**Hand-over after customer visit: breaker for panel builders**

The customer builds distribution boards for machines and small workshops. They need a three-pole miniature circuit breaker that protects three-phase wiring against overload and short circuit. They would take 1,000,000 a year. It is a mid-priced product bought by the pallet, so cost matters in every piece, but a nuisance trip costs them a site visit.

**Electrical**
- 440 V AC, 50 Hz, 10 A, breaking 10 kA, 4 kV impulse, to IEC 60947-2.
- K curve: holds at 10.5 A, trips at 12 A, trips at once between 100 and 140 A.
- A fault in one phase opens all three, even if someone holds the handle on.
- The front shows whether the contacts are really open.
- At most 7 W of heat at 10 A; breakers stand side by side in closed boards.

**Fit**
- Clips on the 35 x 7.5 mm top-hat rail (EN 60715, lip 1 mm thick) and comes off with a screwdriver. Nothing may reach more than 5.5 mm behind the rail's front face.
- Three modules of 17.5 mm, 52.5 mm in all, never over.
- Front to DIN 43880: 45 mm high, starting 44 mm in front of the rail, for a 46 mm cover cut-out.
- The wiring ducts leave 100 mm of height. The door is 80 mm in front of the rail, and the handle must swing clear of it.
- At most 450 g; boards travel with the breakers mounted.

**Wiring and use**
- Each terminal takes a cable of 0.75 to 25 mm² stranded or 35 mm² solid, and at the same time a comb busbar pin 4 mm wide, 1.5 mm thick and 11.5 mm long. Fitters tighten to 2.8 N·m.
- Finger-safe to IP20, wired or not.
- One thumb switches all poles, with no more than 30 N.

The designer's answer:

**What the brief turns into**

Depth is measured from the rail's front face, height from the rail's middle.

- *Trip window.* The release must tell 10.5 A from 12 A, for years, inside a plastic case.
- *Fault.* The phase voltage peaks at 440/√3 × √2 = 359 V. The arc must need more than that to keep burning.
- *Clamping.* 2.8 N·m on an M5 screw gives about 2.8/(0.2 × 0.005) = 2.8 kN.
- *Rail.* 450 g weighs 4.4 N, plus shocks in transport.

**Decisions**

1. **Three closed cassettes instead of one wide case.** A single case saves walls, but all three mechanisms must then be loaded into deep wells, and one wall parts the phases. I make each pole a 17.5 mm cassette of base and cover, so one pair of shell designs serves every pole. Two side walls, 1.75 mm thick apart from local recesses and openings, part neighbouring phases. Six tubular rivets run through the stack. Sleeves round them and fins along the inner walls lap 5.4 mm from base into cover, which lengthens the creepage path through the seam. The shells are glass-filled, flame-retardant PA6.

2. **Fixed hook above, sliding latch below.** With the latch on top, the 4.4 N weight would work against its spring. Below, the weight hangs on the moulded hook. One latch in the middle pole serves all three. On a 1 mm lip its spring is 3.3 mm short of free length: 2.2 N/mm × 3.3 = 7 N, on a 14° wedge that takes up play. The latch needs 2.2 mm to clear the lip and has 2.5 mm.

3. **Cable and comb pin on opposite sides of a fixed bar.** In one shared mouth, a 6.7 mm conductor would hold the clamp off a 1.5 mm pin. So screw and frame float. The screw draws the frame forward and squeezes the cable against the back of the bar; the same force presses a swivelling plate on the pin in front. The 2.8 kN closes within frame, screw and bar, not in the plastic. The frame's floor, taken as fixed at both ends, sees 2800 × 7.6/8 over 9 × 2²/6, about 440 MPa. The plain DC01 steel in the model yields at 280 MPa at most, so the frame must be case hardened or made of a stronger steel. The opening is 6.9 mm over the bar's teeth. A guard on the frame has a skirt that closes the mouth behind the rising frame.

4. **A carrier between handle and contact.** A handle linked straight to the contact lever is cheaper, but a held handle would then hold the fault on. Here a wire link presses on a pawl, and a trip lever props the pawl's tip with 0.4 mm of overlap. Turning the trip lever about 3.5° lets the pawl fold, and the carrier falls open whatever the handle does. The contacts part by 5.6 mm, against about 3 mm needed in air for 4 kV. The carrier has a green flag that reaches its window only when the contacts are open.

5. **Couplers with play.** Rigidly joined trip levers would make one bimetal release three latches. Each coupler has about 7° of free play, so a release frees only its own latch. The falling carrier then takes its trip lever along and trips the next pole.

6. **Overload setting held in metal.** The bimetal is 0.8 x 4.5 mm. I estimate that it bows 1.15 mm at 10.5 A and 1.5 mm at 12 A, so the window is only 0.35 mm. Anchored in plastic, it could lose that to creep. It is brazed instead to a tail lanced from the steel arc runner. An M3 screw in the same runner bends the tail to set each pole, and lacquer locks it. The screw can only push, so the die leaves the tail 1° short.

7. **A small solenoid for short circuits.** The coil has 8.5 turns of 1.6 mm copper. At 120 A the peak is 120 × √2 × 8.5 = 1,440 ampere-turns. Across the 3 mm gap that gives about 0.6 T, and on the armature's 11.8 mm² ring face about 1.7 N. The spring holds it back with 0.29 N/mm × 6 mm = 1.75 N. The striker first turns the trip lever, then knocks the contact lever open.

8. **Eleven arc plates.** With horn and runner they split the arc into twelve. At some 35 V each that is 420 V, above the 359 V peak; eight plates would give only 315 V. The plates are 0.8 mm steel at 1.8 mm pitch, pressed into two fibre sheets. Steatite liners protect the walls where the arc starts. Gas leaves at the back, away from the operator.

9. **Contacts and springs.** The fixed tip is silver-tin oxide, which resists welding, on a copper horn; the moving lever is silver-plated copper. After touching, the carrier travels on and loads the contact spring, for an estimated 4 N at the contact and some allowance for wear.

**Making a million a year**

- *Injection moulding* for shells, handles, tie bar, latch, trip parts, formers, strikers, guards and side plugs: pockets open along the pull, tall walls drafted 0.6°, thick hubs cored.
- *Progressive dies* for frames, bars, yoke, runner, horn, contact levers, bimetals and plates: one thickness per piece, holes clear of bends.
- *Cold heading* for terminal screws, cores and armatures, with thread rolling on the screws.
- *Wire forming and coiling* for coil, link and springs.
- *Pressing and firing* for contact tips and arc liners: flat, one thickness.
- *Cut stock:* brass tube for rivets, fibre strip for chute sheets.
- *Bought:* 2 x 14 mm pins, M3 x 12 set screws, copper braid.

**Order of assembly**

1. Join coil, horn, tip and upper bar; add the yoke and the plunger parts.
2. Braze bimetal, runner and lower bar; drive in the set screw.
3. Assemble the clamps and pass each over its bar's T-head, turned a quarter. Press the arc plates into their sheets.
4. Load the base: pins, liner, chute, both groups, contact lever with its braid, contact spring, carrier, trip lever and its spring, pawl, handle spring, handle, link. The middle pole also gets the rail latch and its spring. Grease the trip latch.
5. Fit the second liner and the cover; calibrate the pole.
6. Stack three poles with two couplers and roll over the rivets.
7. Snap on the tie bar and side plugs; test.

**Check against the brief**

- Width: 52.5 mm nominal, with nothing to spare; met only if the moulds are held to the minus side, with room for damp PA6 to swell.
- Rail: met. The recess is 35.4 mm, nothing passes 5.5 mm behind the face, and a screwdriver frees the latch. Hold in transport isn't shown: the latch's 7 N must be set against the shocks, which the buyer has yet to state.
- Front: met, 45 mm high from 44 mm.
- Height: met, 90.8 mm on the rail and 92.5 mm with the latch pulled, of 100 mm.
- Depth: met, 69.6 mm with the handle in mid swing, of 80 mm.
- Mass: met by estimate, 380 g of 450 g.
- Cables and pin: met by size. A 35 mm² solid conductor is 6.7 mm thick, so only 0.2 mm is left; the pin has 0.4 mm. The 2.8 N·m is missed by the sum in decision 3 until the frame is case hardened or made of a stronger steel; then it is to be tested.
- Hold at 10.5 A, trip at 12 A: to be tested. This is the weakest point. A dry latch with friction near 0.4 could need 1.55 mm of bow, more than 12 A gives; hence grease and calibration of every pole.
- Instant trip at 100 to 140 A: to be tested; the estimate sits near the middle, but leaves out the latch's load and the armature's gap to the yoke, which raise the current; the spring must be worked out with them.
- 10 kA at 440 V: to be tested, like the other electrical needs, to IEC 60947-2. The first pole to clear a three-phase fault can see 1.5 × 359 = 540 V, more than the 420 V of its own arc. While all three poles arc, its current must also pass another pole's arc, so 2 × 420 = 840 V stands against that 540 V. The bimetal has no shunt and relies on the arc moving quickly to the runner; its heating until then must be worked out.
- 4 kV: the open contacts have 5.6 mm against 3 mm; the gaps between poles and to the rail are still to be measured in the model, then all tested.
- All poles open, handle held or not: provided by the geometry, to be tested.
- True contact indication: met at nominal sizes. A flag that fills the whole window would be only about 0.3 mm clear of it when the contacts first touch. Moulding tolerances could use that up and show green on live contacts, so the flag's leading edge is 1 mm shorter, which leaves about 1.2 mm; when open, it fills about three quarters of the window. Welded contacts are to be tested.
- Heat: about 6 W estimated, to be tested.
- Handle force: about 17 N estimated, to be tested.
- IP20: to be tested with the finger, at every clamp position.
- Cost: not costed.

design.py (build123d, millimetres) builds the pieces and their assembly, and ends with product, the parts list, where each made piece names the folder of its shop programs. Its other words: bodies: what moves as one, the first standing still; joins: how the copies of a body hold; joints: a tree, each at 0 in the pose drawn; stops: copies that meet at the end of a range; loops: pins that close a linkage; couples: gears, screws, belts and cables; followers: pushed along until they touch; springs: their two ends; order: each copy with the way it comes from, and how far; show: about six seconds of the product at work; stands: false if it is held, hung or bolted down; mounted: what a wall, door or bench holds; limbs: a latch, tab or flap that bends as part of its piece; yearly: how many are made in a year; spec: the ratings, loads, sizes and flows of such a product; tools: tool points with their payload; harnesses: wires and cables with their ends, holds and runs, cut to length. Part 1 of 2:

FILE: design.py
"""Three-pole miniature circuit breaker, 10 A, K curve, 440 V, switched off.

Pieces are drawn as they lie in one pole: x is the depth from the face of the rail (the front is negative),
y the height from the middle of the rail, z runs across from the seam between the two shells.
"""
from functools import cache
from math import acos, cos, degrees, radians, sin

from build123d import *


def polar(radius, angle):
    return Vector(radius * cos(radians(angle)), radius * sin(radians(angle)))


# Case
POLES, PITCH, HEIGHT, DRAFT = 3, 17.5, 88, 0.6
SIDE, END = PITCH / 2, HEIGHT / 2
FLOOR, WALL, END_WALL, RIB, PLAY = 7, 1.4, 2.2, 1.2, 0.1
TIGHT = 0.04  # press fit on the diameter
NOSE, SHOULDER, SHOULDER_END, FRONT, CROWN = 22.5, -44, -42.4, -57.4, -58.6  # DIN 43880
STEP_X, STEP = -35.5, 0.9
RAIL, LIP_SLOT, HOOK, BACK, HEEL = 17.7, 1.1, 15.7, 5.5, 1.5  # foot for the top-hat rail 35 x 7.5, EN 60715
AXLE, CHEEK_R, CHEEK_INSET, WELL_R, SEAL_D = Vector(-57, 0), 7, 0.4, 5.8, 1.4
WINDOW_Y, WINDOW_H, WINDOW_W = -11.4, 2, 4.5  # shows the position flag
PORT, PLUG_D, PLUG_T = Vector(-49.7, 4), 11.2, 0.8
SNAP_R, SNAP_ANGLE, SNAP_D, SNAP_L, SNAP_W, SNAP_T, SNAP_BARB = 3.6, 111, 3, 5.8, 2, 0.9, 0.3  # the plug's split stud
RIVETS = [(-40.7, 29), (0.7, 24.5), (-49.2, 15.8), (-8.3, -2.3), (-40.7, -26.7), (-22.5, -27.8)]
SEATS = [(-54.7, 15.8), (-7, -23.5)]  # for accessories
SIDE_DIMPLES, TOP_DIMPLES = [(-22.6, 29.4), (-28.8, -0.4), (-50, -8.2)], [(-32, -5.5), (-2, -5.5)]
RIVET_D, RIVET_WALL, RIVET_HEAD, SINK_D, SINK, BOSS_R = 2.7, 0.4, 4.3, 5, 1, 3.1
RIVET_HOLE = RIVET_D + 0.35
FLUTES, FLUTE_X, FLUTE_PITCH = 4, -20, 6.7
MOUTH_W, MOUTH_FRONT, MOUTH_BACK, THROAT_BACK, FLARE = 9, -14, -4, -6, 0.4  # cable to 35 mm2
NOTCH_W, NOTCH_FRONT = 5.2, -17  # comb busbar pin 4 or 5 x 1.5
VENTS = (37.5, 40.5)

# Sleeves round the rivets and fins along these inner walls lap from the base into the cover, for 6.3 of creepage
LAP, SLEEVE_D, FIN, JOG_Y = 5.4, 4.6, 0.9, 17
POCKET_X, BAY_X, BAY_Y, REAR_X, KNEE_Y, LEDGE_X, LEDGE_Y, RUNNER_TOP = -4.1, 0.5, -38.8, -2.4, -18.8, -41.6, -20.1, 25
REAR_WALL = [(BAY_X, END_WALL - END), (BAY_X, BAY_Y), (POCKET_X, BAY_Y), (POCKET_X, KNEE_Y), (REAR_X, KNEE_Y), (REAR_X, JOG_Y)]
UPPER_WALL = [(LEDGE_X, 28), (LEDGE_X, NOSE - WALL), (LEDGE_X - 1.1, NOSE - WALL), (LEDGE_X - 1.1, 12)]
LOWER_WALL = [(FRONT + 2.2, LEDGE_Y), (LEDGE_X, LEDGE_Y), (LEDGE_X, -26)]

# Twin terminals: a cable behind the bar, a comb pin in front of it
TERMINAL_Y, DRIVER_D, TUNNEL_X = 35.5, 7.6, -38.3
FRAME_T, FRAME_W, FRAME_IN, FRAME_L, FRAME_RADII, FRAME_X = 2, 9, 7.6, 12.1, (1, 2.5, 2.5, 1), -6.3
CLAMP_TRAVEL, COMB_GAP, GUARD_T, SKIRT_L = 6.9, 1.9, 1, 4.6
SCREW_D, SCREW_PITCH, SCREW_L, HEAD_D, HEAD_H, RECESS = 5, 0.8, 17.5, 8.4, 3, 2.2
NECK_D, THREAD_L, HEAD_R = 4.5, SCREW_L - 1.5 * SCREW_PITCH, 1.5
PAD_D, PAD_T, PAD_HOLE, PAD_SINK, PIP_D = 6.4, 1.2, 2.6, 3.8, 2.4
TEETH, TOOTH_W, TOOTH_L, TOOTH_H = (TERMINAL_Y - 2.4, TERMINAL_Y + 2.4), 2.8, 1.2, 0.7
CROSS = [Vector(x, y).rotate(Axis.Z, a) for a in (0, 90, 180, 270) for x, y in ((2.5, -0.5), (2.5, 0.5), (1.1, 0.5), (0.5, 1.1))]
POCKET_IN, POCKET_OUT = TERMINAL_Y - FRAME_W / 2 - 0.2, TERMINAL_Y + FRAME_W / 2 + 0.2

# Current path: middle lines of the bent strips
COPPER_T, STEEL_T, BEND_R, STRIP_W, LUG_X = 1.2, 1, 1, 10, -27.8
BAR_W, BAR_X, BAR_Y, BAR_END, BAR_HEAD, BAR_NECK = 6, -14.5, 27.8, 42.1, 1.8, 3
BIMETAL_T, BIMETAL_W, BIMETAL_L, BIMETAL_Y, FOOT_FRONT, FOOT_BACK = 0.8, 4.5, 32, -16.6, -8.6, -4.3
TAIL_Y, SHELF_Y = BIMETAL_Y + (BIMETAL_T + STEEL_T) / 2, (COPPER_T + STEEL_T) / 2 - BAR_Y
HORN_X, HORN_Y, HORN_BACK, HORN_TOP, RUNNER_X, SPINE_X = -26.2, -2.3, -19.5, 19, -3, -12
HORN_POST, HORN_POST_D = (-23.3, 0.5), 4.3
UPPER_BAR = [(BAR_X, BAR_END), (BAR_X, BAR_Y), (LUG_X, BAR_Y), (LUG_X, 21)]
LOWER_BAR = [(BAR_X, -BAR_END), (BAR_X, -BAR_Y), (FOOT_BACK, -BAR_Y)]
HORN = [(LUG_X, 2.6), (LUG_X, HORN_Y), (HORN_BACK, HORN_Y), (HORN_BACK, 1.6), (HORN_X, 6), (HORN_X, HORN_TOP)]
RUNNER = [(RUNNER_X, RUNNER_TOP), (RUNNER_X, 6), (SPINE_X, 0), (SPINE_X, SHELF_Y), (FOOT_BACK, SHELF_Y)]
TAIL, TAIL_W, TAIL_WINDOW = [(SPINE_X, -13.2), (SPINE_X, TAIL_Y + 0.6), (FOOT_FRONT, TAIL_Y), (FOOT_BACK, TAIL_Y)], 4, 10.2
BRAID, BRAID_L, BOW = [(-31.5, BIMETAL_Y + BIMETAL_T / 2, -1.5), (-40, -11.3, -0.75)], 9, 3.3
TIP_X, TIP_W, TIP_T = -23.1, 4, 1
SET_X, SET_D, SET_PITCH, SET_L, SET_HOLE, COLLAR_H = -7.4, 3, 0.5, 12, 3.4, 1.1
TAIL_SHORT = 1  # degrees of the tail's bend that the die leaves to the calibration screw

# Arc chamber
PLATES, PLATE_PITCH, PLATE_T, PLATE_W, PLATE_L, PLATE_X, PLATE_Y = 11, 1.8, 0.8, 12.2, 16, -14.6, 15.5
SHEET_T, SHEET_W, TAB_L, RIM_H = 0.8, 21.2, 6, 1.4
LINER = [(-27.5, -12), (-11.8, -12), (-11.8, 0.2), (-4, 4.6), (-4, 6), (-27.5, 6)]
LINER_T, LINER_PLAY, SCREEN_X, SCREEN_Y = 1.8, 0.3, -27.9, -14

# Magnetic release; heights along the coil from the underside of the yoke
COIL_AT = Vector(-35.5, 1)
YOKE_H, YOKE_W, YOKE_BACK, YOKE_END = 20, 11, -6.5, 5.1
YOKE = [(YOKE_END, STEEL_T / 2), (YOKE_BACK, STEEL_T / 2), (YOKE_BACK, YOKE_H - STEEL_T / 2), (YOKE_END, YOKE_H - STEEL_T / 2)]
WIRE_D, TURNS, COIL_PITCH, COIL_R, LEAD_R, LEADS = 1.6, 8.5, 1.7, 4.35, 1.6, (-4.5, 6.5)
LEAD_X, COIL_FOOT = LUG_X - (COPPER_T + WIRE_D) / 2 - COIL_AT.X, (YOKE_H - TURNS * COIL_PITCH) / 2
FORMER_D, FORMER_BORE, FORMER_FOOT, FORMER_TOP = 7, 5.4, 1.8, 22.5
SPIGOT_D, CORE_SEAT, CORE_TOP, IRON_D, ARMATURE_L, STROKE = 4.6, 3, 8.5, 4.9, 10, 3
CUP_D, CUP, STRIKER_D, STRIKER_BORE, STRIKER_GRIP, STRIKER_OUT, HAMMER_D, HAMMER_H = 3, 2.5, 1.6, 1.9, 4, 3.4, 4.5, 1.6

# Mechanism
SWING, OVERSWING, DRUM_R, DRUM_IN, DRUM_W, LEVER_T, TONGUE_T, LEVER_L = 76, 14, 5.4, 4.3, 10, 4.2, 3, 11
HANDLE_OFF, FIELD_W, WEB_T = 180 + SWING / 2, 7.6, 1.6
TIE_L, TIE_FROM, TIE_TO, TIE_W, STUB_AT, STUB_D, BARB_AT, BARB_L, BARB_W, BARB = 48.8, 7.3, 12.3, 5.8, 10.4, 3.4, 8.4, 1.3, 3.2, 0.4
PIVOT, PIN_D, PIN_L, PIN_SHIFT, HUB_R, HUB_FOOT = Vector(-44.5, -9.5), 2, 14, 0.8, 1.9, -4.4
CRANK, CRANK_ANGLE, LINK_D, LINK_R, LINK_Z, EYE = 4.2, -5, 1.2, 1.5, 6.2, polar(8.5, 172)
LINK_SPAN = PIVOT + EYE - AXLE - polar(CRANK, CRANK_ANGLE)
PAWL_ANGLE, PAWL_EYE, PAWL_L, PAWL_BACK, PAWL_ROOM, PAWL_SWING, LATCH_LAP = 52, polar(3.1, 8), 7.8, 1.8, 0.5, 48, 0.4
PAWL_AT = EYE - PAWL_EYE.rotate(Axis.Z, PAWL_ANGLE)
PAWL = Location(PAWL_AT, PAWL_ANGLE)
CONTACT_T, CARRIER_Z, CARRIER_TOP, TRIP_Z, TRIP_TOP, HUB_Z, CLEAR_Z = 1.5, 0.9, 2.5, 2.65, 4.65, 6.5, 6.85
STUD, STUD_D, WIPE_ANGLE, WIPE, WIPE_SWING = polar(5.1, 150), 2.2, 60, 1, 11
CONTACT_NOSE, LEVER_END, LEVER_BACK, SPRING_SEAT = 21.5, 28.5, -4, Vector(-3.6, -3.6)
SPRING_FOOT = Vector((PIVOT + SPRING_SEAT).X, LEDGE_Y)
FLAG_R, FLAG_ANGLE = 11.5, 189
POST_R, POST_ANGLE, PEG_ANGLE, PEG_D, TRIP = 4.4, 50, 125, 1.6, 17
ANVIL, FINGER, FINGER_D = polar(10.5, 12.5), polar(13.8, -60), 2.4
COUPLER_R, COUPLER_ANGLE, COUPLER_D, COUPLER_L, COUPLER_GRIP, COUPLER_PLAY, SOCKET_D, SOCKET_H = 12, 105, 1.6, 13.5, 7, 6.8, 4.6, 3
COUPLER_AT, COUPLER_SWEEP, SHUTTER_W, SHUTTER_T = polar(COUPLER_R, COUPLER_ANGLE), (-8, 21), 3.8, 1
HANDLE_PEG, CASE_PEG, PEG_R = 200, 290, 3.9

# Rail latch
CHANNEL_X, CHANNEL_Z, GROOVE_Z, GUIDE_TOP, GUIDE_L, LATCH_TRAVEL = -2, 6, 7.3, -21, 6, 2.5
CATCH, LATCH_WEB, LATCH_TAIL, LATCH_SEAT = [(0.7, -17.9), (1.35, -15.3)], BAY_X + 2, 2, Vector(0.2, BAY_Y + 2)

# Springs: wire, outside, active coils, free and fitted length
CONTACT_SPRING = (0.8, 5.6, 3, 8.5, (PIVOT + SPRING_SEAT - SPRING_FOOT).Y)
ARMATURE_SPRING = (0.25, 2.7, 9, 14, STROKE + 2 * CUP)
LATCH_SPRING = (0.45, 3.1, 10, 12.3, GUIDE_TOP - GUIDE_L - LATCH_SEAT.Y)
# Torsion springs: wire, mean radius, whole turns, radius of the pegs, angle from peg to peg
HANDLE_SPRING = (0.5, 2.4, 9, PEG_R, CASE_PEG - HANDLE_PEG)
TRIP_SPRING = (0.3, 2.2, 3, POST_R, POST_ANGLE - PEG_ANGLE + 360)


def pad(start, end, mode=Mode.ADD):
    """Extrudes the last sketch between two heights; tall faces get draft and narrow toward the end."""
    solids = [Pos(0, 0, start) * s for s in extrude(amount=end - start, dir=(0, 0, 1), mode=Mode.PRIVATE).solids()]
    if abs(end - start) > 2.6:
        root = Plane((0, 0, start), z_dir=(0, 0, end - start))
        solids = [s.draft([f for f in s.faces() if abs(f.normal_at().Z) < 0.5], root, DRAFT) for s in solids]
    add(solids, mode=mode)


def rounds(places, d, start, end, mode=Mode.ADD):
    """Round bosses or holes."""
    with BuildSketch() as circles:
        with Locations(*places):
            Circle(d / 2)
    add(circles.sketch)
    pad(start, end, mode)


def journal(place, d, start, end, mode=Mode.SUBTRACT):
    """A bore or stud that runs without draft."""
    with Locations(Vector(place) + (0, 0, (start + end) / 2)):
        Cylinder(d / 2, abs(end - start), mode=mode)


def blocks(corners, start, end, mode=Mode.ADD):
    """Ribs or pockets, each between two corners."""
    with BuildSketch() as fields:
        for x0, y0, x1, y1 in corners:
            with Locations(((x0 + x1) / 2, (y0 + y1) / 2)):
                Rectangle(abs(x1 - x0), abs(y1 - y0))
    add(fields.sketch)
    pad(start, end, mode)


def groove(start, d, length):
    """A hole, or a half-round seat in the seam, running up from its start."""
    with Locations(start):
        Cylinder(d / 2, length, rotation=(-90, 0, 0), align=(Align.CENTER, Align.CENTER, Align.MIN), mode=Mode.SUBTRACT)


def both_ends(*corners):
    return [(x0, s * y0, x1, s * y1) for x0, y0, x1, y1 in corners for s in (1, -1)]


def outline(*points):
    """A polygon; a third number rounds that corner."""
    with BuildSketch() as shape:
        with BuildLine():
            Polyline([tuple(p)[:2] for p in points], close=True)
        make_face()
        for x, y, *radius in points:
            if any(radius):
                fillet(shape.vertices().sort_by_distance((x, y, 0))[0], radius[0])
    return shape.sketch


def turned(*profile):
    """A round piece from its half section."""
    with BuildPart() as piece:
        with BuildSketch(Plane.XZ):
            add(outline(*profile))
        revolve(axis=Axis.Z)
    return piece.part


def strip(points, thickness, width):
    with BuildPart() as piece:
        with BuildLine() as middle:
            FilletPolyline(points, radius=BEND_R + thickness / 2)
        with BuildSketch(Plane(points[0], x_dir=(0, 0, 1), z_dir=Vector(points[1]) - Vector(points[0]))):
            Rectangle(width, thickness)
        sweep(path=middle.wire())
    return piece.part


def wire(path, d):
    with BuildPart() as piece:
        with BuildSketch(Plane(path @ 0, z_dir=path % 0)):
            Circle(d / 2)
        sweep(path=path)
    return piece.part


def fins():
    with BuildSketch() as bands:
        for wall in (REAR_WALL, UPPER_WALL, LOWER_WALL):
            add(Face(Wire.make_polygon(wall, close=False).offset_2d(FIN, side=Side.RIGHT)))
        with Locations((REAR_X + FIN - PLAY, JOG_Y - 1)):  # steps into the wall before it joins the rivet's sleeve
            Rectangle(FIN, 7.5, align=(Align.MIN, Align.MIN))
    return bands.sketch


def coupler_track(start, end, width):
    """A band along the coupler's way about the pivot, between two angles from its place."""
    with BuildSketch() as track:
        SlotArc(Edge.make_circle(COUPLER_R, start_angle=COUPLER_ANGLE + start, end_angle=COUPLER_ANGLE + end), width)
    return track.sketch


def half_blank():
    """The outside of a half shell."""
    with BuildPart() as shell:
        with BuildSketch():
            add(outline((2.5, END, 0.8), (STEP_X, END, 0.4), (STEP_X, END - STEP), (SHOULDER_END, END - STEP, 1.5), (SHOULDER, 29, 30),
                        (SHOULDER, NOSE), (FRONT, NOSE, 1.2), (CROWN, 8, 60), (CROWN, -8, 60), (FRONT, -NOSE, 1.2), (SHOULDER, -NOSE),
                        (SHOULDER, -29, 30), (SHOULDER_END, -END, 1), (BACK, -END, 1), (BACK, -37, 1), (HEEL, -33.5, 1.5),
                        (HEEL, -RAIL - 1), (HEEL - 0.5, -RAIL), (0, -RAIL), (0, RAIL), (LIP_SLOT, RAIL), (LIP_SLOT + 0.3, HOOK, 0.6), (BACK, HOOK, 1.2)))
        pad(0, -SIDE)
        chamfer(shell.faces().sort_by(Axis.Z)[0].edges(), 0.2)
        rounds([AXLE], 2 * CHEEK_R, 0, CHEEK_INSET - SIDE)
    return shell.part


@cache
def half_shell():
    """What base and cover have in common, drawn as the base."""
    cut, inside = Mode.SUBTRACT, END - END_WALL
    with BuildPart() as shell:
        add(half_blank())
        with BuildSketch():
            add(outline((1.2, inside, 0.6), (TUNNEL_X, inside, 0.6), (TUNNEL_X, 28), *UPPER_WALL[:2], (FRONT + WALL, NOSE - WALL, 0.6),
                        (CROWN + WALL, 7), (CROWN + WALL, -7), (FRONT + WALL - 0.1, LEDGE_Y, 0.6), *LOWER_WALL[1:], (TUNNEL_X, -26),
                        (TUNNEL_X, -inside, 0.6), *REAR_WALL[:-1], (REAR_X, RUNNER_TOP), (2.4, RUNNER_TOP)))
            with Locations(AXLE):
                Circle(WELL_R)
        pad(0, -FLOOR, cut)

        # Walls up to the seam: terminal pockets, rivet sleeves and the seats of the works
        top, shelf, stop, snap = COIL_AT.Y + PLAY, SHELF_Y + STEEL_T / 2, PIVOT.Y + LEVER_BACK + PLAY / 2, PORT + polar(SNAP_R, SNAP_ANGLE)
        blocks(both_ends((TUNNEL_X - 1, POCKET_IN - RIB, POCKET_X + RIB, POCKET_IN), (BAR_X - 1.9, POCKET_OUT, BAR_X + 1.9, inside + 0.5),
                         (THROAT_BACK - 0.5, POCKET_OUT, POCKET_X + RIB, inside + 0.5),
                         *[(x, POCKET_OUT, x + RIB, inside + 0.5) for x in (-37, -26, -21, -10)]) + [
            (POCKET_X, POCKET_IN, POCKET_X + RIB, -BAY_Y),  # exhaust duct
            (HORN_X - 0.7, HORN_TOP + PLAY, HORN_X + 0.7, 26), (HORN_X + 0.1, 25.5, BAR_X - 0.6, BAR_Y - COPPER_T / 2 - PLAY),  # baffle, with the upper bar's seat
            (BAR_X - 1, 25.5, BAR_X + 2.1, 26.5), (BAR_X + 0.9, 25.5, BAR_X + 2.1, POCKET_IN - 0.5),  # keeps the gas off that bar
            (HORN_X - 1.9, 12, HORN_X - 0.7, HORN_TOP + 1.4),  # before the horn
            (RUNNER_X - STEEL_T / 2 - RIB, RUNNER_TOP - RIB, RUNNER_X - STEEL_T / 2, RUNNER_TOP + 0.5),  # before the runner's top
            (POCKET_X - RIB, shelf, POCKET_X + 0.5, shelf + RIB),  # these three wedge the thermal frame's foot
            *[(x, 0.5 - POCKET_IN, x + 1.7, -BAR_Y - COPPER_T / 2) for x in (SPINE_X + 0.6, POCKET_X - RIB)],
            (LEDGE_X - 0.3, top + YOKE_H, -40.3, NOSE - 0.2), (-32.6, COIL_AT.Y - PLAY - RIB, -30.4, COIL_AT.Y - PLAY),  # yoke
            (LEDGE_X - 0.3, top + FORMER_TOP, -32, top + FORMER_TOP + RIB),  # over the former
            (SPRING_FOOT.X - 4, LEDGE_Y - 0.3, SPRING_FOOT.X + 4, LEDGE_Y + RIB),  # contact spring
            (SCREEN_X - RIB, SCREEN_Y - RIB, SPINE_X - 1, SCREEN_Y), (SCREEN_X - RIB, SCREEN_Y, SCREEN_X, HORN_Y - 0.3),  # arc screen
            (-25, SCREEN_Y, -25 + RIB, stop),  # the contact lever's stop
        ], -FLOOR, 0)
        blocks([(SCREEN_X - 2, SCREEN_Y - PLAY, SCREEN_X + 1, HORN_Y)], 0, -CONTACT_T / 2 - 0.3, cut)  # its slit
        rounds([(SPINE_X + STEEL_T / 2 + BEND_R, shelf + BEND_R)], 2 * BEND_R, -FLOOR, 0)
        rounds(RIVETS, 2 * BOSS_R, -FLOOR, 0)
        rounds([HORN_POST], HORN_POST_D, -FLOOR, 0)
        rounds([HORN_POST], 2.2, 0, -FLOOR, cut)
        rounds([snap], SNAP_D + 2 * RIB, -FLOOR, 0)
        rounds([snap], SNAP_D + 2 * (SNAP_BARB + PLAY), 0, SNAP_L - SIDE, cut)
        rounds([snap], SNAP_D, SNAP_L - SIDE, -SIDE, cut)
        blocks(both_ends((TUNNEL_X - 2.6, 32.6, TUNNEL_X - RIB, inside - 0.2)) + [(0.4, RAIL + RIB, 3.5, 21.2)], 0, -FLOOR, cut)  # coring
        rounds(SEATS, SINK_D, -FLOOR, -STRIP_W / 2 - 0.15)
        rounds([AXLE], 2 * HUB_R, -FLOOR, -DRUM_W / 2 - 0.15)

        # Low ribs: the rims round liner and arc chute, and rails under the yoke
        with BuildSketch():
            add(outline(*LINER))
            offset(amount=RIB, kind=Kind.INTERSECTION)
            with Locations((PLATE_X, PLATE_Y)):
                Rectangle(SHEET_W + 3.6, PLATE_L + 2 * RIB)
                Rectangle(SHEET_W + 3 * PLAY, PLATE_L + 3 * PLAY, mode=cut)
            add(offset(outline(*LINER), LINER_PLAY, kind=Kind.INTERSECTION, mode=Mode.PRIVATE), mode=cut)
        pad(-FLOOR, RIM_H - FLOOR)
        blocks([(-40.5, 6, -39.3, 22), (-34, 0, -32.8, 24)], -FLOOR, RIM_H - FLOOR)
        for start, end, width in ((POCKET_IN - RIB - 0.5, POCKET_IN + 0.5, BAR_W), (POCKET_OUT - 0.5, BAR_END + PLAY, STRIP_W)):  # seats of the bars
            blocks(both_ends((BAR_X - COPPER_T / 2 - PLAY, start, BAR_X + COPPER_T / 2 + PLAY, end)), 0, -width / 2 - PLAY, cut)
        groove(SPRING_FOOT, CONTACT_SPRING[1] + 0.4, 2)
        groove((SET_X, -POCKET_IN - 0.2), 2.2, RIB + 0.4)  # the key comes through the lower cable mouth

        # Screwdriver holes, flared cable mouths, comb entries, the wider entry on top and the vents
        with BuildSketch(Plane.YZ.offset(SHOULDER)):
            with GridLocations(2 * TERMINAL_Y, 0, 2, 1):
                Circle(DRIVER_D / 2)
        extrude(amount=TUNNEL_X - SHOULDER + 0.5, mode=cut)
        for s in (1, -1):
            for y, back, less in ((END, MOUTH_BACK, 0), (POCKET_OUT - PLAY, THROAT_BACK, FLARE)):
                m = MOUTH_W / 2 - less
                with BuildSketch(Plane.XZ.offset(s * y)):
                    add(outline((MOUTH_FRONT, 0), (MOUTH_FRONT, -m), (back, -m, m - 0.1), (back, 0)))
            loft(ruled=True, mode=cut)
        n = NOTCH_W / 2
        blocks(both_ends((NOTCH_FRONT, POCKET_OUT - 0.2, MOUTH_FRONT + 1, END + 1)), 0, -n, cut)
        with BuildSketch(Plane.XZ.offset(-END)):
            add(outline((-31.5, 0), (-31.5, -1.6), (-24, -1.6), (-24, -3.6, 0.6), (-18, -3.9, 3), (-15.5, -n), (-12.2, -n),
                        (-12.2, -5.5, 1), (MOUTH_BACK, -5.5, 1), (MOUTH_BACK + 0.1, 0)))
        extrude(amount=END_WALL + 0.2, mode=cut)
        with BuildSketch(Plane.XZ.offset(-END)):
            with Locations(*TOP_DIMPLES):
                Circle(1)
        extrude(amount=0.15, mode=cut)
        blocks([(0, y - 0.5, BACK, y + 0.5) for y in VENTS], 0, -2.2, cut)

        # Handle window: its upper edge stops the lever; the lower lets it swing on until the link has drawn the pawl home
        with BuildSketch():
            on, off = HANDLE_OFF - SWING, HANDLE_OFF + OVERSWING
            upper, lower = polar(LEVER_T / 2, on - 90), polar(LEVER_T / 2, off + 90)
            with Locations(AXLE):
                add(outline(upper, upper + polar(12, on), lower + polar(12, off), lower))
        pad(0, -DRUM_W / 2 - 0.2, cut)

        # Channel, spring seat and groove for the rail latch
        with BuildSketch():
            heel = CATCH[0][0] - 0.2
            add(outline((CHANNEL_X, GUIDE_TOP), (heel, GUIDE_TOP), (heel, -HOOK), (BACK + 1, -HOOK), (BACK + 1, -END - 1),
                        (LATCH_WEB, -END - 1), (LATCH_WEB, LATCH_SEAT.Y), (CHANNEL_X, LATCH_SEAT.Y)))
        pad(0, -CHANNEL_Z, cut)
        blocks([(CHANNEL_X + 0.1, GUIDE_TOP - 0.1, -0.1, GUIDE_TOP - GUIDE_L - LATCH_TRAVEL)], -CHANNEL_Z, -GROOVE_Z, cut)

        # The side: rivet holes, accessory seats, the port with the coupler's slot, sealing hole, shallow fields, clip pockets and air flutes
        rounds(RIVETS + SEATS, SINK_D, -SIDE, SINK - SIDE, cut)
        rounds(RIVETS, RIVET_HOLE, -SIDE, 0, cut)
        rounds(SEATS, 3, -SIDE, 2.5 - SIDE, cut)
        rounds([PORT], PLUG_D + 0.3, -SIDE, PLUG_T - SIDE, cut)
        with BuildSketch():
            with Locations(PIVOT):
                add(coupler_track(*COUPLER_SWEEP, COUPLER_D + 0.8))
        pad(-SIDE, -FLOOR, cut)
        journal(AXLE, PIN_D + 0.05, -DRUM_W / 2, -PIN_L / 2 - PLAY)
        rounds([AXLE - (CHEEK_R - SEAL_D, 0)], SEAL_D, -DRUM_W / 2, -SIDE, cut)
        rounds([AXLE, (-2.8, 0)], SEAL_D, -SIDE, 0.8 - SIDE, cut)
        rounds(SIDE_DIMPLES, 3.5, -SIDE, 0.25 - SIDE, cut)
        rounds([(-12.8, -30)], 3, -SIDE, 0.6 - SIDE, cut)
        blocks([(-35.3, -34.6, -27.8, -20.7), (-59, -23, -45.7, -3), (-2.2, -RAIL, 1, RAIL), (-4.4, -END, BACK, -27)], -SIDE, 0.15 - SIDE, cut)
        blocks([(-2.3, 35.2, 1, 37.3), (-7.3, -38.8, -4.4, -30.5), (-41, -END - 1, -28.3, -40.4), (-25, -END - 1, -22, -42),
                (-53, 14.8, -51, 16.8)], -SIDE, 0.9 - SIDE, cut)
        with Locations(Location((FLUTE_X, END, -SIDE - 5.5), (5, 0, 0))):
            with GridLocations(FLUTE_PITCH, 0, FLUTES, 1):
                Cylinder(6, 14, rotation=(90, 0, 0), mode=cut)
    return shell.part


def make_base_shell():
    with BuildPart() as base:
        add(half_shell())
        blocks([(CROWN - 1, WINDOW_Y - WINDOW_H / 2, CROWN + 3, WINDOW_Y + WINDOW_H / 2)], 0, -WINDOW_W, Mode.SUBTRACT)
        x, y = COIL_AT.X + YOKE_BACK - STEEL_T / 2 - PLAY, COIL_AT.Y - PLAY
        blocks([(x - RIB, 8, x, NOSE - 1), (x, y - RIB, -38.5, y)], -FLOOR, 0)  # before and under the yoke
        with BuildSketch():
            add(fins())
        pad(0, LAP)
        rounds(RIVETS, SLEEVE_D, 0, LAP)
        rounds(RIVETS, RIVET_HOLE - 0.1, LAP, 0, Mode.SUBTRACT)
        rounds([PIVOT], 2 * (HUB_R + RIB), -FLOOR, -CARRIER_Z)  # carries the contact lever, round the carrier's hub
        rounds([PIVOT], 2 * HUB_R + 0.4, -CARRIER_Z, HUB_FOOT - PLAY, Mode.SUBTRACT)
        journal(PIVOT, PIN_D + 0.05, HUB_FOOT, PIN_SHIFT - PIN_L / 2)
        rounds([AXLE + polar(PEG_R, CASE_PEG)], PEG_D, -FLOOR, -DRUM_W / 2 - 0.3)  # takes the handle spring
    return base.part


def make_cover_shell():
    with BuildPart() as cover:
        add(half_shell().mirror(Plane.XY))
        with BuildSketch():
            offset(fins(), 1.5 * PLAY)
        pad(0, LAP + PLAY, Mode.SUBTRACT)
        rounds(RIVETS, SLEEVE_D + PLAY, 0, LAP + PLAY, Mode.SUBTRACT)
        rounds([PIVOT], 2 * HUB_R, FLOOR, HUB_Z + PLAY)
        journal(PIVOT, PIN_D + 0.05, HUB_Z, PIN_SHIFT + PIN_L / 2 + PLAY)
    return cover.part


def make_handle():
    """The lever lies along +x. The drum is open at the back, where the trip lever's socket passes."""
    crank, half = polar(CRANK, CRANK_ANGLE - HANDLE_OFF), DRUM_W / 2
    with BuildPart() as handle:
        opening = outline((0, 0), polar(12, 145), polar(12, 257))
        with BuildSketch():  # web
            Circle(DRUM_R - 0.5)
            add(opening, mode=Mode.SUBTRACT)
        extrude(amount=WEB_T / 2, both=True)
        for s, boss, d in ((1, crank, 2.8), (-1, polar(PEG_R, HANDLE_PEG - HANDLE_OFF), PEG_D)):
            with BuildSketch():
                Circle(DRUM_R)
                Rectangle(TIE_FROM, LEVER_T, align=(Align.MIN, Align.CENTER))
                RectangleRounded(LEVER_L, TONGUE_T, 0.6, align=(Align.MIN, Align.CENTER))
                Circle(DRUM_IN, mode=Mode.SUBTRACT)
                add(opening, mode=Mode.SUBTRACT)
                with Locations(boss):
                    Circle(d / 2)
                Circle(HUB_R)
            pad(0, s * half)
        journal((0, 0), PIN_D + PLAY, -half, half)
        journal(crank, LINK_D + PLAY, half, CARRIER_Z - PLAY)
        with BuildSketch() as barb:
            add(outline((BARB_AT, -1), (BARB_AT, -TONGUE_T / 2 - BARB), (BARB_AT + 0.3, -TONGUE_T / 2 - BARB), (BARB_AT + BARB_L, -1.4)))
        extrude(amount=BARB_W / 2, both=True)
        with BuildSketch():  # field for the position mark
            add(outline((0, 0), (0, -8), polar(8, -46)))
            Circle(DRUM_R - 0.2, mode=Mode.SUBTRACT)
        extrude(amount=FIELD_W / 2, both=True, mode=Mode.SUBTRACT)
    return handle.part


def make_tie_bar():
    """A channel that snaps over the three levers."""
    gap, depth = TONGUE_T + 0.15, LEVER_L + PLAY - TIE_FROM
    with BuildPart() as bar:
        with BuildSketch(Plane.YZ.offset(TIE_FROM)):
            Rectangle(TIE_W, TIE_L)
        extrude(amount=TIE_TO - TIE_FROM, taper=3)
        fillet(bar.edges().filter_by(Axis.Z).group_by(Axis.X)[-1], 1.8)
        with Locations((TIE_TO - 0.2, 0.7), (TIE_TO - 0.2, -0.7)):  # grip ribs
            Cylinder(0.5, TIE_L - 1)
        with BuildSketch(Plane.YZ.offset(TIE_FROM)):
            Rectangle(gap, TIE_L + 1)
            with GridLocations(0, TIE_L - 2.4, 1, 2):
                Rectangle(TIE_W, 0.9, mode=Mode.SUBTRACT)
        extrude(amount=depth, taper=DRAFT, mode=Mode.SUBTRACT)
        rounds([(STUB_AT, 0)], STUB_D, TIE_L / 2 - 1.2, TIE_L / 2 + 1.3)  # drives an auxiliary switch
        with Locations([(BARB_AT + BARB_L / 2, -TIE_W / 2, s * PITCH) for s in (1, -1)]):
            Box(BARB_L + 0.1, 4, BARB_W + 0.3, mode=Mode.SUBTRACT)
        with Locations((BARB_AT, -TONGUE_T / 2)):  # room for the middle lever's barb
            Box(2 * BARB_L + 0.2, 2 * BARB + 0.1, BARB_W + 0.3, mode=Mode.SUBTRACT)
    return bar.part


def link_path():
    return [(0, 0, CARRIER_Z), (0, 0, LINK_Z), (LINK_SPAN.X, LINK_SPAN.Y, LINK_Z), (LINK_SPAN.X, LINK_SPAN.Y, TRIP_Z + PLAY)]


def make_link():
    with BuildLine() as path:
        FilletPolyline(link_path(), radius=LINK_R)
    return wire(path.wire(), LINK_D)


def make_carrier():
    """Its long hub keeps it square on the pin. The green flag stands in the window only while the contacts are open."""
    with BuildPart() as carrier:
        with BuildSketch() as flag:
            with Locations(Location(polar(FLAG_R, FLAG_ANGLE), FLAG_ANGLE) * Pos(0, 0.5)):  # cut short above, to be 1.2 clear of the window when the contacts first touch
                Rectangle(1, WINDOW_H - 0.2)
        pad(CARRIER_Z, -WINDOW_W - 0.3)
        with BuildSketch():
            add(outline((-11.6, -3.4), (-9, -3.4, 1), (-6.5, -1, 2), (0, -2.3, 2), (3, -2.3, 2.5), (5, 5.2, 1.5), (-7.4, 5.2, 2), (-11.7, 3.2, 1), (-12.1, 0)))
            add(flag.sketch)
        pad(CARRIER_Z, CARRIER_TOP)
        rounds([(0, 0)], 2 * HUB_R, CARRIER_Z, HUB_FOOT)
        journal((0, 0), PIN_D + PLAY, HUB_FOOT, CARRIER_TOP)
        journal(STUD, STUD_D, CARRIER_Z, -CARRIER_Z - 0.3, Mode.ADD)
        journal(PAWL_AT, PIN_D, CARRIER_TOP, HUB_Z, Mode.ADD)
        rounds([PAWL * Pos(PAWL_EYE.X, PAWL_BACK + PEG_D / 2 + PAWL_ROOM)], PEG_D, CARRIER_TOP, TRIP_TOP)  # the pawl's back stop, with room for the other poles to latch
        rounds([polar(POST_R, POST_ANGLE)], PEG_D, CARRIER_TOP, CLEAR_Z)
    return carrier.part


def make_pawl():
    """The link presses on its eye with 17 N, of which 4 N reach the latch at its tip. Once freed it folds, and the carrier falls open."""
    with BuildPart() as pawl:
        with BuildSketch():
            add(outline((0, -PAWL_BACK), (4.3, -PAWL_BACK, 1.5), (5.8, 0), (PAWL_L, 0), (PAWL_L - 0.4, PAWL_BACK, 0.8), (0, PAWL_BACK)))
        pad(TRIP_Z, TRIP_TOP)
        rounds([(0, 0)], 2 * HUB_R, TRIP_Z, CLEAR_Z)
        journal((0, 0), PIN_D + PLAY, TRIP_Z, CLEAR_Z)
        journal(PAWL_EYE, LINK_D + PLAY, TRIP_Z, TRIP_TOP)
    return pawl.part


def shutter():
    """Shuts the coupler's slot in the cover against arc gas."""
    return coupler_track(COUPLER_SWEEP[0] - COUPLER_SWEEP[1], 0, SHUTTER_W)


def make_trip_lever():
    """Its ledge props the pawl. The striker hits the anvil, the bimetal pushes the finger; 3.5 degrees, and 1.3 N at the finger, free the latch."""
    edge, socket_r = PAWL_L - LATCH_LAP, SOCKET_D / 2 + 0.85
    with BuildPart() as lever:
        with BuildSketch():
            Circle(HUB_R)
            with Locations(PAWL):  # undercut, so that the freed pawl runs clear
                add(outline((edge, -PLAY / 2), (edge + 0.3, -2.5), (6.7, -4.6), (6, -5.8), (7, -7), (13, -PLAY / 2)))
            add(outline((0, 0), ANVIL - (0, 1.2), ANVIL + (0, 0.9), (3.5, 6.2, 2), (-2, 6.2)))
            for end, width in ((COUPLER_AT, 3.4), (FINGER, 3)):
                SlotCenterPoint(end / 2, end, width)
            SlotArc(Edge.make_circle(POST_R, start_angle=POST_ANGLE + 1.3, end_angle=POST_ANGLE + TRIP), PEG_D + 0.2, mode=Mode.SUBTRACT)
        pad(TRIP_Z, TRIP_TOP)
        rounds([(0, 0)], 2 * HUB_R, TRIP_TOP, HUB_Z)
        rounds([polar(POST_R, PEG_ANGLE)], PEG_D, TRIP_TOP, HUB_Z)
        rounds([ANVIL], 2.5, TRIP_Z, TRIP_TOP)
        rounds([ANVIL], 2.2, TRIP_Z, CARRIER_Z + PLAY)
        rounds([FINGER], FINGER_D, TRIP_Z, 0.2)
        rounds([COUPLER_AT], 2 * socket_r, TRIP_Z, CLEAR_Z)
        with BuildSketch():
            add(shutter())
        pad(CLEAR_Z - SHUTTER_T, CLEAR_Z)
        rounds([COUPLER_AT], SOCKET_D, CLEAR_Z, CLEAR_Z - SOCKET_H, Mode.SUBTRACT)
        rounds([COUPLER_AT], 3.6, TRIP_Z, -CLEAR_Z)
        journal(COUPLER_AT, COUPLER_D + PLAY, -CLEAR_Z, COUPLER_GRIP - CLEAR_Z)
        journal((0, 0), PIN_D + PLAY, TRIP_Z, HUB_Z)
    return lever.part


def make_coupler():
    """Shut in between two trip levers, with 7 degrees of play in the wide socket: a release frees its own latch, the falling pole the others."""
    return turned((0, 0), (COUPLER_D / 2, 0, 0.3), (COUPLER_D / 2, -COUPLER_L, 0.3), (0, -COUPLER_L))


def lever_outline():
    """The striker hits its hump; the horn beyond its nose hands the arc to the runner."""
    (x, y, _), nose = SPRING_SEAT, CONTACT_NOSE
    return [(-7.1, 5.25, 2.65), (1, 5.25, 4), (11.2, 3, 1.5), (13, 0, 2), (nose - 3.1, -1.2, 0.75), (nose - 1.6, 0, 1), (nose + 0.4, 0, 3),
            (nose + 3, -1.4, 3), (LEVER_END, -2.2, 0.75), (LEVER_END, LEVER_BACK, 0.75), (4, LEVER_BACK, 4), (1, y, 4),
            (x + 1.7, y, 0.3), (x + 1.7, y - 1.2, 0.75), (x - 1.7, y - 1.2, 0.75), (x - 1.7, y, 0.3), (-7.1, y, 0.75)]


def make_contact_lever():
    """Hangs on the carrier's stud. Once the contacts touch, its slot lifts off the hub and the spring presses them with 4 N."""
    with BuildPart() as lever:
        with BuildSketch():
            add(outline(*lever_outline()))
            with Locations(STUD):
                Circle((STUD_D + PLAY) / 2, mode=Mode.SUBTRACT)
            with Locations(polar(PLAY + WIPE / 2, WIPE_ANGLE)):
                SlotCenterToCenter(WIPE, 2 * (HUB_R + PLAY), rotation=WIPE_ANGLE, mode=Mode.SUBTRACT)
        extrude(amount=CONTACT_T / 2, both=True)
    return lever.part


def terminal_bar(points):
    """Its T-head is seated in both shells. Two embossed teeth reach the round floor of the frame, and so pinch the finest wire."""
    s = 1 if points[0][1] > 0 else -1
    with BuildPart() as bar:
        add(strip(points, COPPER_T, STRIP_W))
        with Locations([(BAR_X, s * (BAR_END - BAR_HEAD - 8), side * (BAR_W / 2 + 2)) for side in (1, -1)]):
            Box(2 * BAR_NECK, 16, 4, mode=Mode.SUBTRACT)
        for face, mode in ((COPPER_T / 2, Mode.ADD), (-COPPER_T / 2, Mode.SUBTRACT)):
            with BuildSketch(Plane.YZ.offset(BAR_X + face)):
                with Locations([(s * y, 0) for y in TEETH]):
                    Rectangle(TOOTH_L + 2 * TOOTH_H, TOOTH_W + 2 * TOOTH_H)
            extrude(amount=TOOTH_H, taper=45, mode=mode)
    return bar.part


def make_upper_bar():
    return terminal_bar(UPPER_BAR)


def make_lower_bar():
    with BuildPart() as bar:
        add(terminal_bar(LOWER_BAR))
        groove((SET_X, -BAR_Y - COPPER_T), SET_HOLE, 2 * COPPER_T)
    return bar.part


def make_contact_horn():
    return strip(HORN, COPPER_T, STRIP_W)


def make_arc_runner():
    """Takes the arc, and with it the fault current, off the bimetal. It is also the thermal frame:
    the calibration screw, threaded in its foot, bends the lanced tail that carries the bimetal, so no plastic holds the setting."""
    with BuildPart() as runner:
        add(strip(RUNNER, STEEL_T, STRIP_W))
        with Locations(TAIL[0]):
            Box(2 * STEEL_T, TAIL_WINDOW, TAIL_W + 2 * STEEL_T, align=(Align.CENTER, Align.MAX, Align.CENTER), mode=Mode.SUBTRACT)
        add(strip(TAIL, STEEL_T, TAIL_W))
        with BuildSketch(Plane((SET_X, SHELF_Y + STEEL_T / 2), z_dir=(0, 1, 0))):
            Circle((SET_D + STEEL_T) / 2)
        extrude(amount=COLLAR_H)
        groove((SET_X, SHELF_Y - STEEL_T), SET_D, 3 * STEEL_T)  # M3
    return runner.part


def bimetal_outline():
    return [(x * BIMETAL_L / 2, y * BIMETAL_W / 2, 0.5) for x, y in ((1, 1), (-1, 1), (-1, -1), (1, -1))]


def make_bimetal():
    """It bows 1.15 at the finger at 10.5 A and 1.5 at 12 A; idle gap, latch and its own give take 1.35."""
    with BuildPart() as bimetal:
        with BuildSketch():
            add(outline(*bimetal_outline()))
        extrude(amount=BIMETAL_T / 2, both=True)
    return bimetal.part


def make_contact_tip():
    with BuildPart() as tip:
        with BuildSketch():
            RectangleRounded(TIP_W, TIP_W, 0.5)
        extrude(amount=TIP_T)
    return tip.part


def plate_outline():
    w, h = PLATE_W / 2, PLATE_L / 2
    side = [(3.5, -h, 0.5), (w, -h, 0.5), (w, -TAB_L / 2), (w + SHEET_T, -TAB_L / 2, 0.4), (w + SHEET_T, TAB_L / 2, 0.4), (w, TAB_L / 2), (w, h, 0.5)]
    return [(0, 2, 0.6), *side, *[(-x, *rest) for x, *rest in reversed(side)]]


def make_arc_plate():
    """The V draws the arc in."""
    with BuildPart() as plate:
        with BuildSketch():
            add(outline(*plate_outline()))
        extrude(amount=PLATE_T / 2, both=True)
    return plate.part


def make_chute_sheet():
    """Two of them, pressed over the plates' tabs, make the chute one pack and keep its heat off the case."""
    with BuildPart() as sheet:
        with BuildSketch():
            RectangleRounded(SHEET_W, PLATE_L, 0.5)
            with GridLocations(PLATE_PITCH, 0, PLATES, 1):
                Rectangle(PLATE_T - TIGHT, TAB_L - TIGHT, mode=Mode.SUBTRACT)
        extrude(amount=SHEET_T / 2, both=True)
    return sheet.part


def make_arc_liner():
    with BuildPart() as liner:
        with BuildSketch():
            add(outline(*[(x, y, 0.6) for x, y in LINER]))
            with Locations(HORN_POST):
                Circle(HORN_POST_D / 2 + LINER_PLAY, mode=Mode.SUBTRACT)
        extrude(amount=LINER_T / 2, both=True)
    return liner.part


def make_yoke():
    with BuildPart() as yoke:
        add(strip(YOKE, STEEL_T, YOKE_W))
        for y, d in ((0, SPIGOT_D), (YOKE_H, FORMER_D)):
            with Locations((0, y)):
                Cylinder(d / 2 + PLAY, 4 * STEEL_T, rotation=(90, 0, 0), mode=Mode.SUBTRACT)
    return yoke.part


def make_coil():
    with BuildLine() as path:
        turns = Helix(COIL_PITCH, TURNS * COIL_PITCH, COIL_R, center=(0, 0, COIL_FOOT))
        for end, lead in zip((turns @ 0, turns @ 1), LEADS):
            knee = end - (0, LEAD_X)
            FilletPolyline(end, knee, knee + (0, 0, lead), radius=LEAD_R)
    return wire(path.wire(), WIRE_D)


def make_former():
    r = FORMER_D / 2
    with BuildPart() as former:
        add(turned((0, FORMER_FOOT), (r, FORMER_FOOT), (r, YOKE_H + PLAY), (r + 0.8, YOKE_H + PLAY), (r + 0.8, YOKE_H + 1), (r, YOKE_H + 1), (r, FORMER_TOP, 0.4), (0, FORMER_TOP)))
        with Locations((0, 0, STEEL_T + CORE_SEAT / 2)):
            Cylinder(FORMER_BORE / 2, CORE_SEAT, mode=Mode.SUBTRACT)
        rounds([(0, 0)], FORMER_BORE, STEEL_T + CORE_SEAT, CORE_TOP + STROKE + ARMATURE_L, Mode.SUBTRACT)
        rounds([(0, 0)], 2, FORMER_TOP - 2, FORMER_TOP, Mode.SUBTRACT)  # vent
    return former.part


def core_section():
    """Its flange lies between yoke and former and takes the magnet's pull."""
    seat, land, flange = FORMER_BORE / 2 + TIGHT / 2, STEEL_T + CORE_SEAT, FORMER_D / 2 - PLAY
    return [(STRIKER_BORE / 2, 0), (SPIGOT_D / 2, 0), (SPIGOT_D / 2, STEEL_T), (flange, STEEL_T), (flange, FORMER_FOOT), (seat, FORMER_FOOT),
            (seat, land - 0.5), (IRON_D / 2, land), (IRON_D / 2, CORE_TOP), (CUP_D / 2, CORE_TOP), (CUP_D / 2, CORE_TOP - CUP), (STRIKER_BORE / 2, CORE_TOP - CUP)]


def make_core():
    return turned(*core_section())


def armature_section():
    r, hole, floor = IRON_D / 2, (STRIKER_D - TIGHT) / 2, CUP + STRIKER_GRIP
    return [(0, floor), (hole, floor), (hole, CUP), (CUP_D / 2, CUP), (CUP_D / 2, 0), (r, 0), (r, ARMATURE_L - 0.3), (r - 0.3, ARMATURE_L), (0, ARMATURE_L)]


def make_armature():
    return turned(*armature_section())


def make_striker():
    """Its hammer frees the latch in the first half of the stroke, and knocks the contact lever open in the second."""
    r, face = STRIKER_D / 2, -STRIKER_OUT - CORE_TOP - STROKE - CUP
    return turned((0, face), (HAMMER_D / 2, face), (HAMMER_D / 2, face + HAMMER_H), (r, face + HAMMER_H, 0.5), (r, STRIKER_GRIP, 0.2), (0, STRIKER_GRIP))


def frame_path():
    """Middle line of the clamp frame, from the end of the inner lap round to the end of the outer one."""
    y, x = (FRAME_IN + FRAME_T) / 2, -FRAME_L - FRAME_T / 2
    lap = x - FRAME_T - 0.05
    return [(x, 0.7 - FRAME_IN / 2), (x, y), (FRAME_T / 2, y), (FRAME_T / 2, -y), (lap, -y), (lap, y - 0.3)]


def make_clamp_frame():
    points = frame_path()
    with BuildPart() as frame:
        with BuildLine() as middle:
            FilletPolyline(points, radius=[r + FRAME_T / 2 for r in FRAME_RADII])
        with BuildSketch(Plane(points[0], x_dir=(0, 0, 1), z_dir=(0, 1, 0))):
            Rectangle(FRAME_W, FRAME_T)
        sweep(path=middle.wire())
        with Locations((-FRAME_L - FRAME_T, 0)):  # M5 through both laps
            Cylinder(SCREW_D / 2, 3 * FRAME_T, rotation=(0, 90, 0), mode=Mode.SUBTRACT)
    return frame.part


def make_cable_guard():
    """Clips over the frame from behind. Its skirt shuts the mouth behind the rising frame."""
    gap, hook = 0.05, 0.6
    back, front, side = FRAME_T + gap, -FRAME_L - 2 * (FRAME_T + gap), FRAME_IN / 2 + FRAME_T + gap
    small, large = (r + back for r in FRAME_RADII[:2])
    frame = outline((back, side, large), (front + back, side, small), (front + back, 0), (front, 0), (front, -side, small), (back, -side, large))
    with BuildPart() as guard:
        with BuildSketch():
            with Locations([((front + back) / 2, s * (side + (GUARD_T - hook) / 2)) for s in (1, -1)]):
                Rectangle(back - front, GUARD_T + hook)
            add(frame, mode=Mode.SUBTRACT)
        pad(FRAME_W / 2, -FRAME_W / 2)
        with BuildSketch():
            with Locations((FRAME_T + SKIRT_L, 0)):
                RectangleRounded(SKIRT_L + 3.5, 2 * side + GUARD_T, 0.3, align=(Align.MAX, Align.CENTER))
            add(offset(frame, gap, mode=Mode.PRIVATE), mode=Mode.SUBTRACT)
        pad(FRAME_W / 2, FRAME_W / 2 - GUARD_T)
    return guard.part


def make_pressure_plate():
    """Swivels on the screw's tip, so that nothing turns on the comb pin or the bar."""
    r, hole, sink = PAD_D / 2, PAD_HOLE / 2, PAD_SINK / 2
    return turned((hole, 0), (r, 0), (r, -PAD_T), (sink, -PAD_T), (hole, sink - hole - PAD_T))


def pip_section():
    """The screw's tip, as spread in the pressure plate."""
    return [(0, PLAY - PAD_T), (PIP_D / 2 + 0.45, PLAY - PAD_T), (PIP_D / 2, -0.65), (PIP_D / 2, 0)]


def make_terminal_screw(pip=None):
    r, neck, top = SCREW_D / 2, NECK_D / 2, SCREW_L + HEAD_H
    with BuildPart() as screw:
        add(turned(*(pip or pip_section()), (r - 0.5, 0), (r, 0.5), (r, THREAD_L), (neck, THREAD_L), (neck, SCREW_L, 0.2),
                   (HEAD_D / 2, SCREW_L, 0.2), (HEAD_D / 2, top, HEAD_R), (0, top)))
        with BuildSketch(Plane.XY.offset(top)):
            add(outline(*CROSS))
        extrude(amount=-RECESS, mode=Mode.SUBTRACT)
    return screw.part


def make_rivet():
    """A tube, rolled over at both ends."""
    r, grip, t = RIVET_D / 2, POLES * SIDE - SINK, RIVET_WALL
    end = [(r, grip), (RIVET_HEAD / 2, grip), (RIVET_HEAD / 2, grip + t, 0.3), (r - t, grip + t, 0.5)]
    return turned(*end, *[(x, -z, *corner) for x, z, *corner in reversed(end)])


def make_side_plug():
    """The two long arms of its stud have barbs that slope both ways, so it is prised out and pushed back by hand."""
    r, crest = SNAP_D / 2 - PLAY, SNAP_D / 2 + SNAP_BARB
    with BuildPart() as plug:
        with Locations(polar(SNAP_R, SNAP_ANGLE)):
            add(turned((r, -PLUG_T), (r, 0.05 - SNAP_L), (crest, -SNAP_L - 0.15), (crest, -SNAP_L - 0.4), (r - 0.1, -SNAP_L - 1.4),
                       (0, -SNAP_L - 1.4), (0, -PLUG_T)))
            Box(SNAP_W, PLUG_D, PITCH, mode=Mode.INTERSECT)
            Box(PLUG_D, 2 * (r - SNAP_T), PITCH, mode=Mode.SUBTRACT)
        add(turned((0, 0), (PLUG_D / 2, 0, 0.2), (PLUG_D / 2, -PLUG_T), (0, -PLUG_T)))
        with Locations(Location(polar(PLUG_D / 2 + 0.5, 147), 147)):  # flat for prising it out
            Box(2, PLUG_D, 2 * PLUG_T, mode=Mode.SUBTRACT)
    return plug.part


def make_rail_latch():
    """Its nose rides over the lower lip of the EN 60715 rail, then wedges it at 14 degrees; a screwdriver in the groove of its tail pulls it off."""
    front, web, back, top, foot, tail = CHANNEL_X + 0.2, LATCH_WEB + 0.05, BACK - 0.3, GUIDE_TOP, GUIDE_TOP - GUIDE_L, -END - LATCH_TAIL
    with BuildPart() as latch:
        for s in (1, -1):
            with BuildSketch():
                add(outline(*CATCH, Vector(CATCH[1]) + (1, 0), (back, -RAIL - 0.3), (back, tail, 0.5), (web, tail), (web, tail + 1), (web + 1.3, tail + 1),
                            (web + 1.3, tail + 2.6), (web, tail + 2.6), (web, foot), (front, foot), (front, top), (CATCH[0][0], top)))
                with Locations((1.7, (top + foot) / 2)):
                    RectangleRounded(2.6, GUIDE_L - 3, 0.6, mode=Mode.SUBTRACT)
            pad(0, s * (CHANNEL_Z - 0.15))
            blocks([(front + 0.1, top - 0.2, -0.15, foot + 0.1)], s * (CHANNEL_Z - 0.15), s * (GROOVE_Z - 0.15))
        with BuildSketch(Plane((LATCH_SEAT.X, foot + 0.5), z_dir=(0, -1, 0))):  # spring guide
            Circle(0.95)
        extrude(amount=7)
    return latch.part


def coil_spring(d, outside, coils, free, fitted):
    """The room that a compression spring fills as fitted."""
    return turned((outside / 2 - d, 0), (outside / 2, 0), (outside / 2, fitted), (outside / 2 - d, fitted))


def make_contact_spring():
    return coil_spring(*CONTACT_SPRING)


def make_armature_spring():
    return coil_spring(*ARMATURE_SPRING)


def make_latch_spring():
    return coil_spring(*LATCH_SPRING)


def torsion_sizes(d, radius, turns, pegs, between):
    """The angle from the first peg to the start of the coil, the angle wound, the pitch and the length of the legs."""
    start = degrees(acos((radius + (d + PEG_D) / 2) / pegs))
    return start, 360 * turns + between - 2 * start, d + 0.05, pegs * sin(radians(start)) + 0.8


def torsion_path(sizes, up):
    _, wound, pitch, leg = torsion_sizes(*sizes)
    with BuildLine() as path:
        turns = Helix(pitch, pitch * wound / 360, sizes[1])
        Line(turns @ 0 - (0, leg), turns @ 0)
        Line(turns @ 1, turns @ 1 + polar(leg, wound + 90))
    return path.wire() if up else path.wire().mirror(Plane.XY)


def make_handle_spring():
    return wire(torsion_path(HANDLE_SPRING, up=False), HANDLE_SPRING[0])


def make_trip_spring():
    return wire(torsion_path(TRIP_SPRING, up=True), TRIP_SPRING[0])


def make_pin():
    with BuildPart() as pin:
        Cylinder(PIN_D / 2, PIN_L, align=(Align.CENTER, Align.CENTER, Align.MIN))
        chamfer(pin.edges().filter_by(GeomType.CIRCLE), 0.2)
    return pin.part


def make_calibration_screw():
    with BuildPart() as screw:
        add(turned((0, 0), (SET_D / 2, 0), (SET_D / 2, 0.35 - SET_L), (SET_D / 2 - 0.35, -SET_L), (0, -SET_L)))
        with BuildSketch():
            RegularPolygon(0.75, 6, major_radius=False)
        extrude(amount=-2, mode=Mode.SUBTRACT)
    return screw.part

# Places: the poles in the product, and the pieces in a pole
POLE = [Plane.YZ.offset((k - 1) * PITCH).location * Pos(0, END + LATCH_TAIL) for k in range(POLES)]
UP, DOWN = Rot(-90, 0, 0), Rot(90, 0, 0)
RELEASE, HANDLE = Pos(COIL_AT) * UP, Pos(AXLE) * Rot(0, 0, HANDLE_OFF)
FRAMES = [Pos(FRAME_X, TERMINAL_Y) * UP, Pos(FRAME_X, -TERMINAL_Y) * DOWN]
SCREWS = [Pos(BAR_X - COPPER_T / 2 - COMB_GAP - PAD_T, s * TERMINAL_Y) * Rot(0, -90, 0) for s in (1, -1)]
CHUTE = [Pos(PLATE_X + (k - (PLATES - 1) / 2) * PLATE_PITCH, PLATE_Y) * Rot(0, 90, 0) for k in range(PLATES)]
HANDLE_COIL = Pos(AXLE + (0, 0, -1.3)) * Rot(0, 0, HANDLE_PEG + torsion_sizes(*HANDLE_SPRING)[0])
TRIP_COIL = Pos(PIVOT + (0, 0, TRIP_TOP + 0.3)) * Rot(0, 0, PEG_ANGLE + torsion_sizes(*TRIP_SPRING)[0])


def each_pole(piece, *places):
    return [pole * place * piece for pole in POLE for place in places or [Pos()]]


if __name__ == "__main__":
    rivet, plug = make_rivet(), make_side_plug()
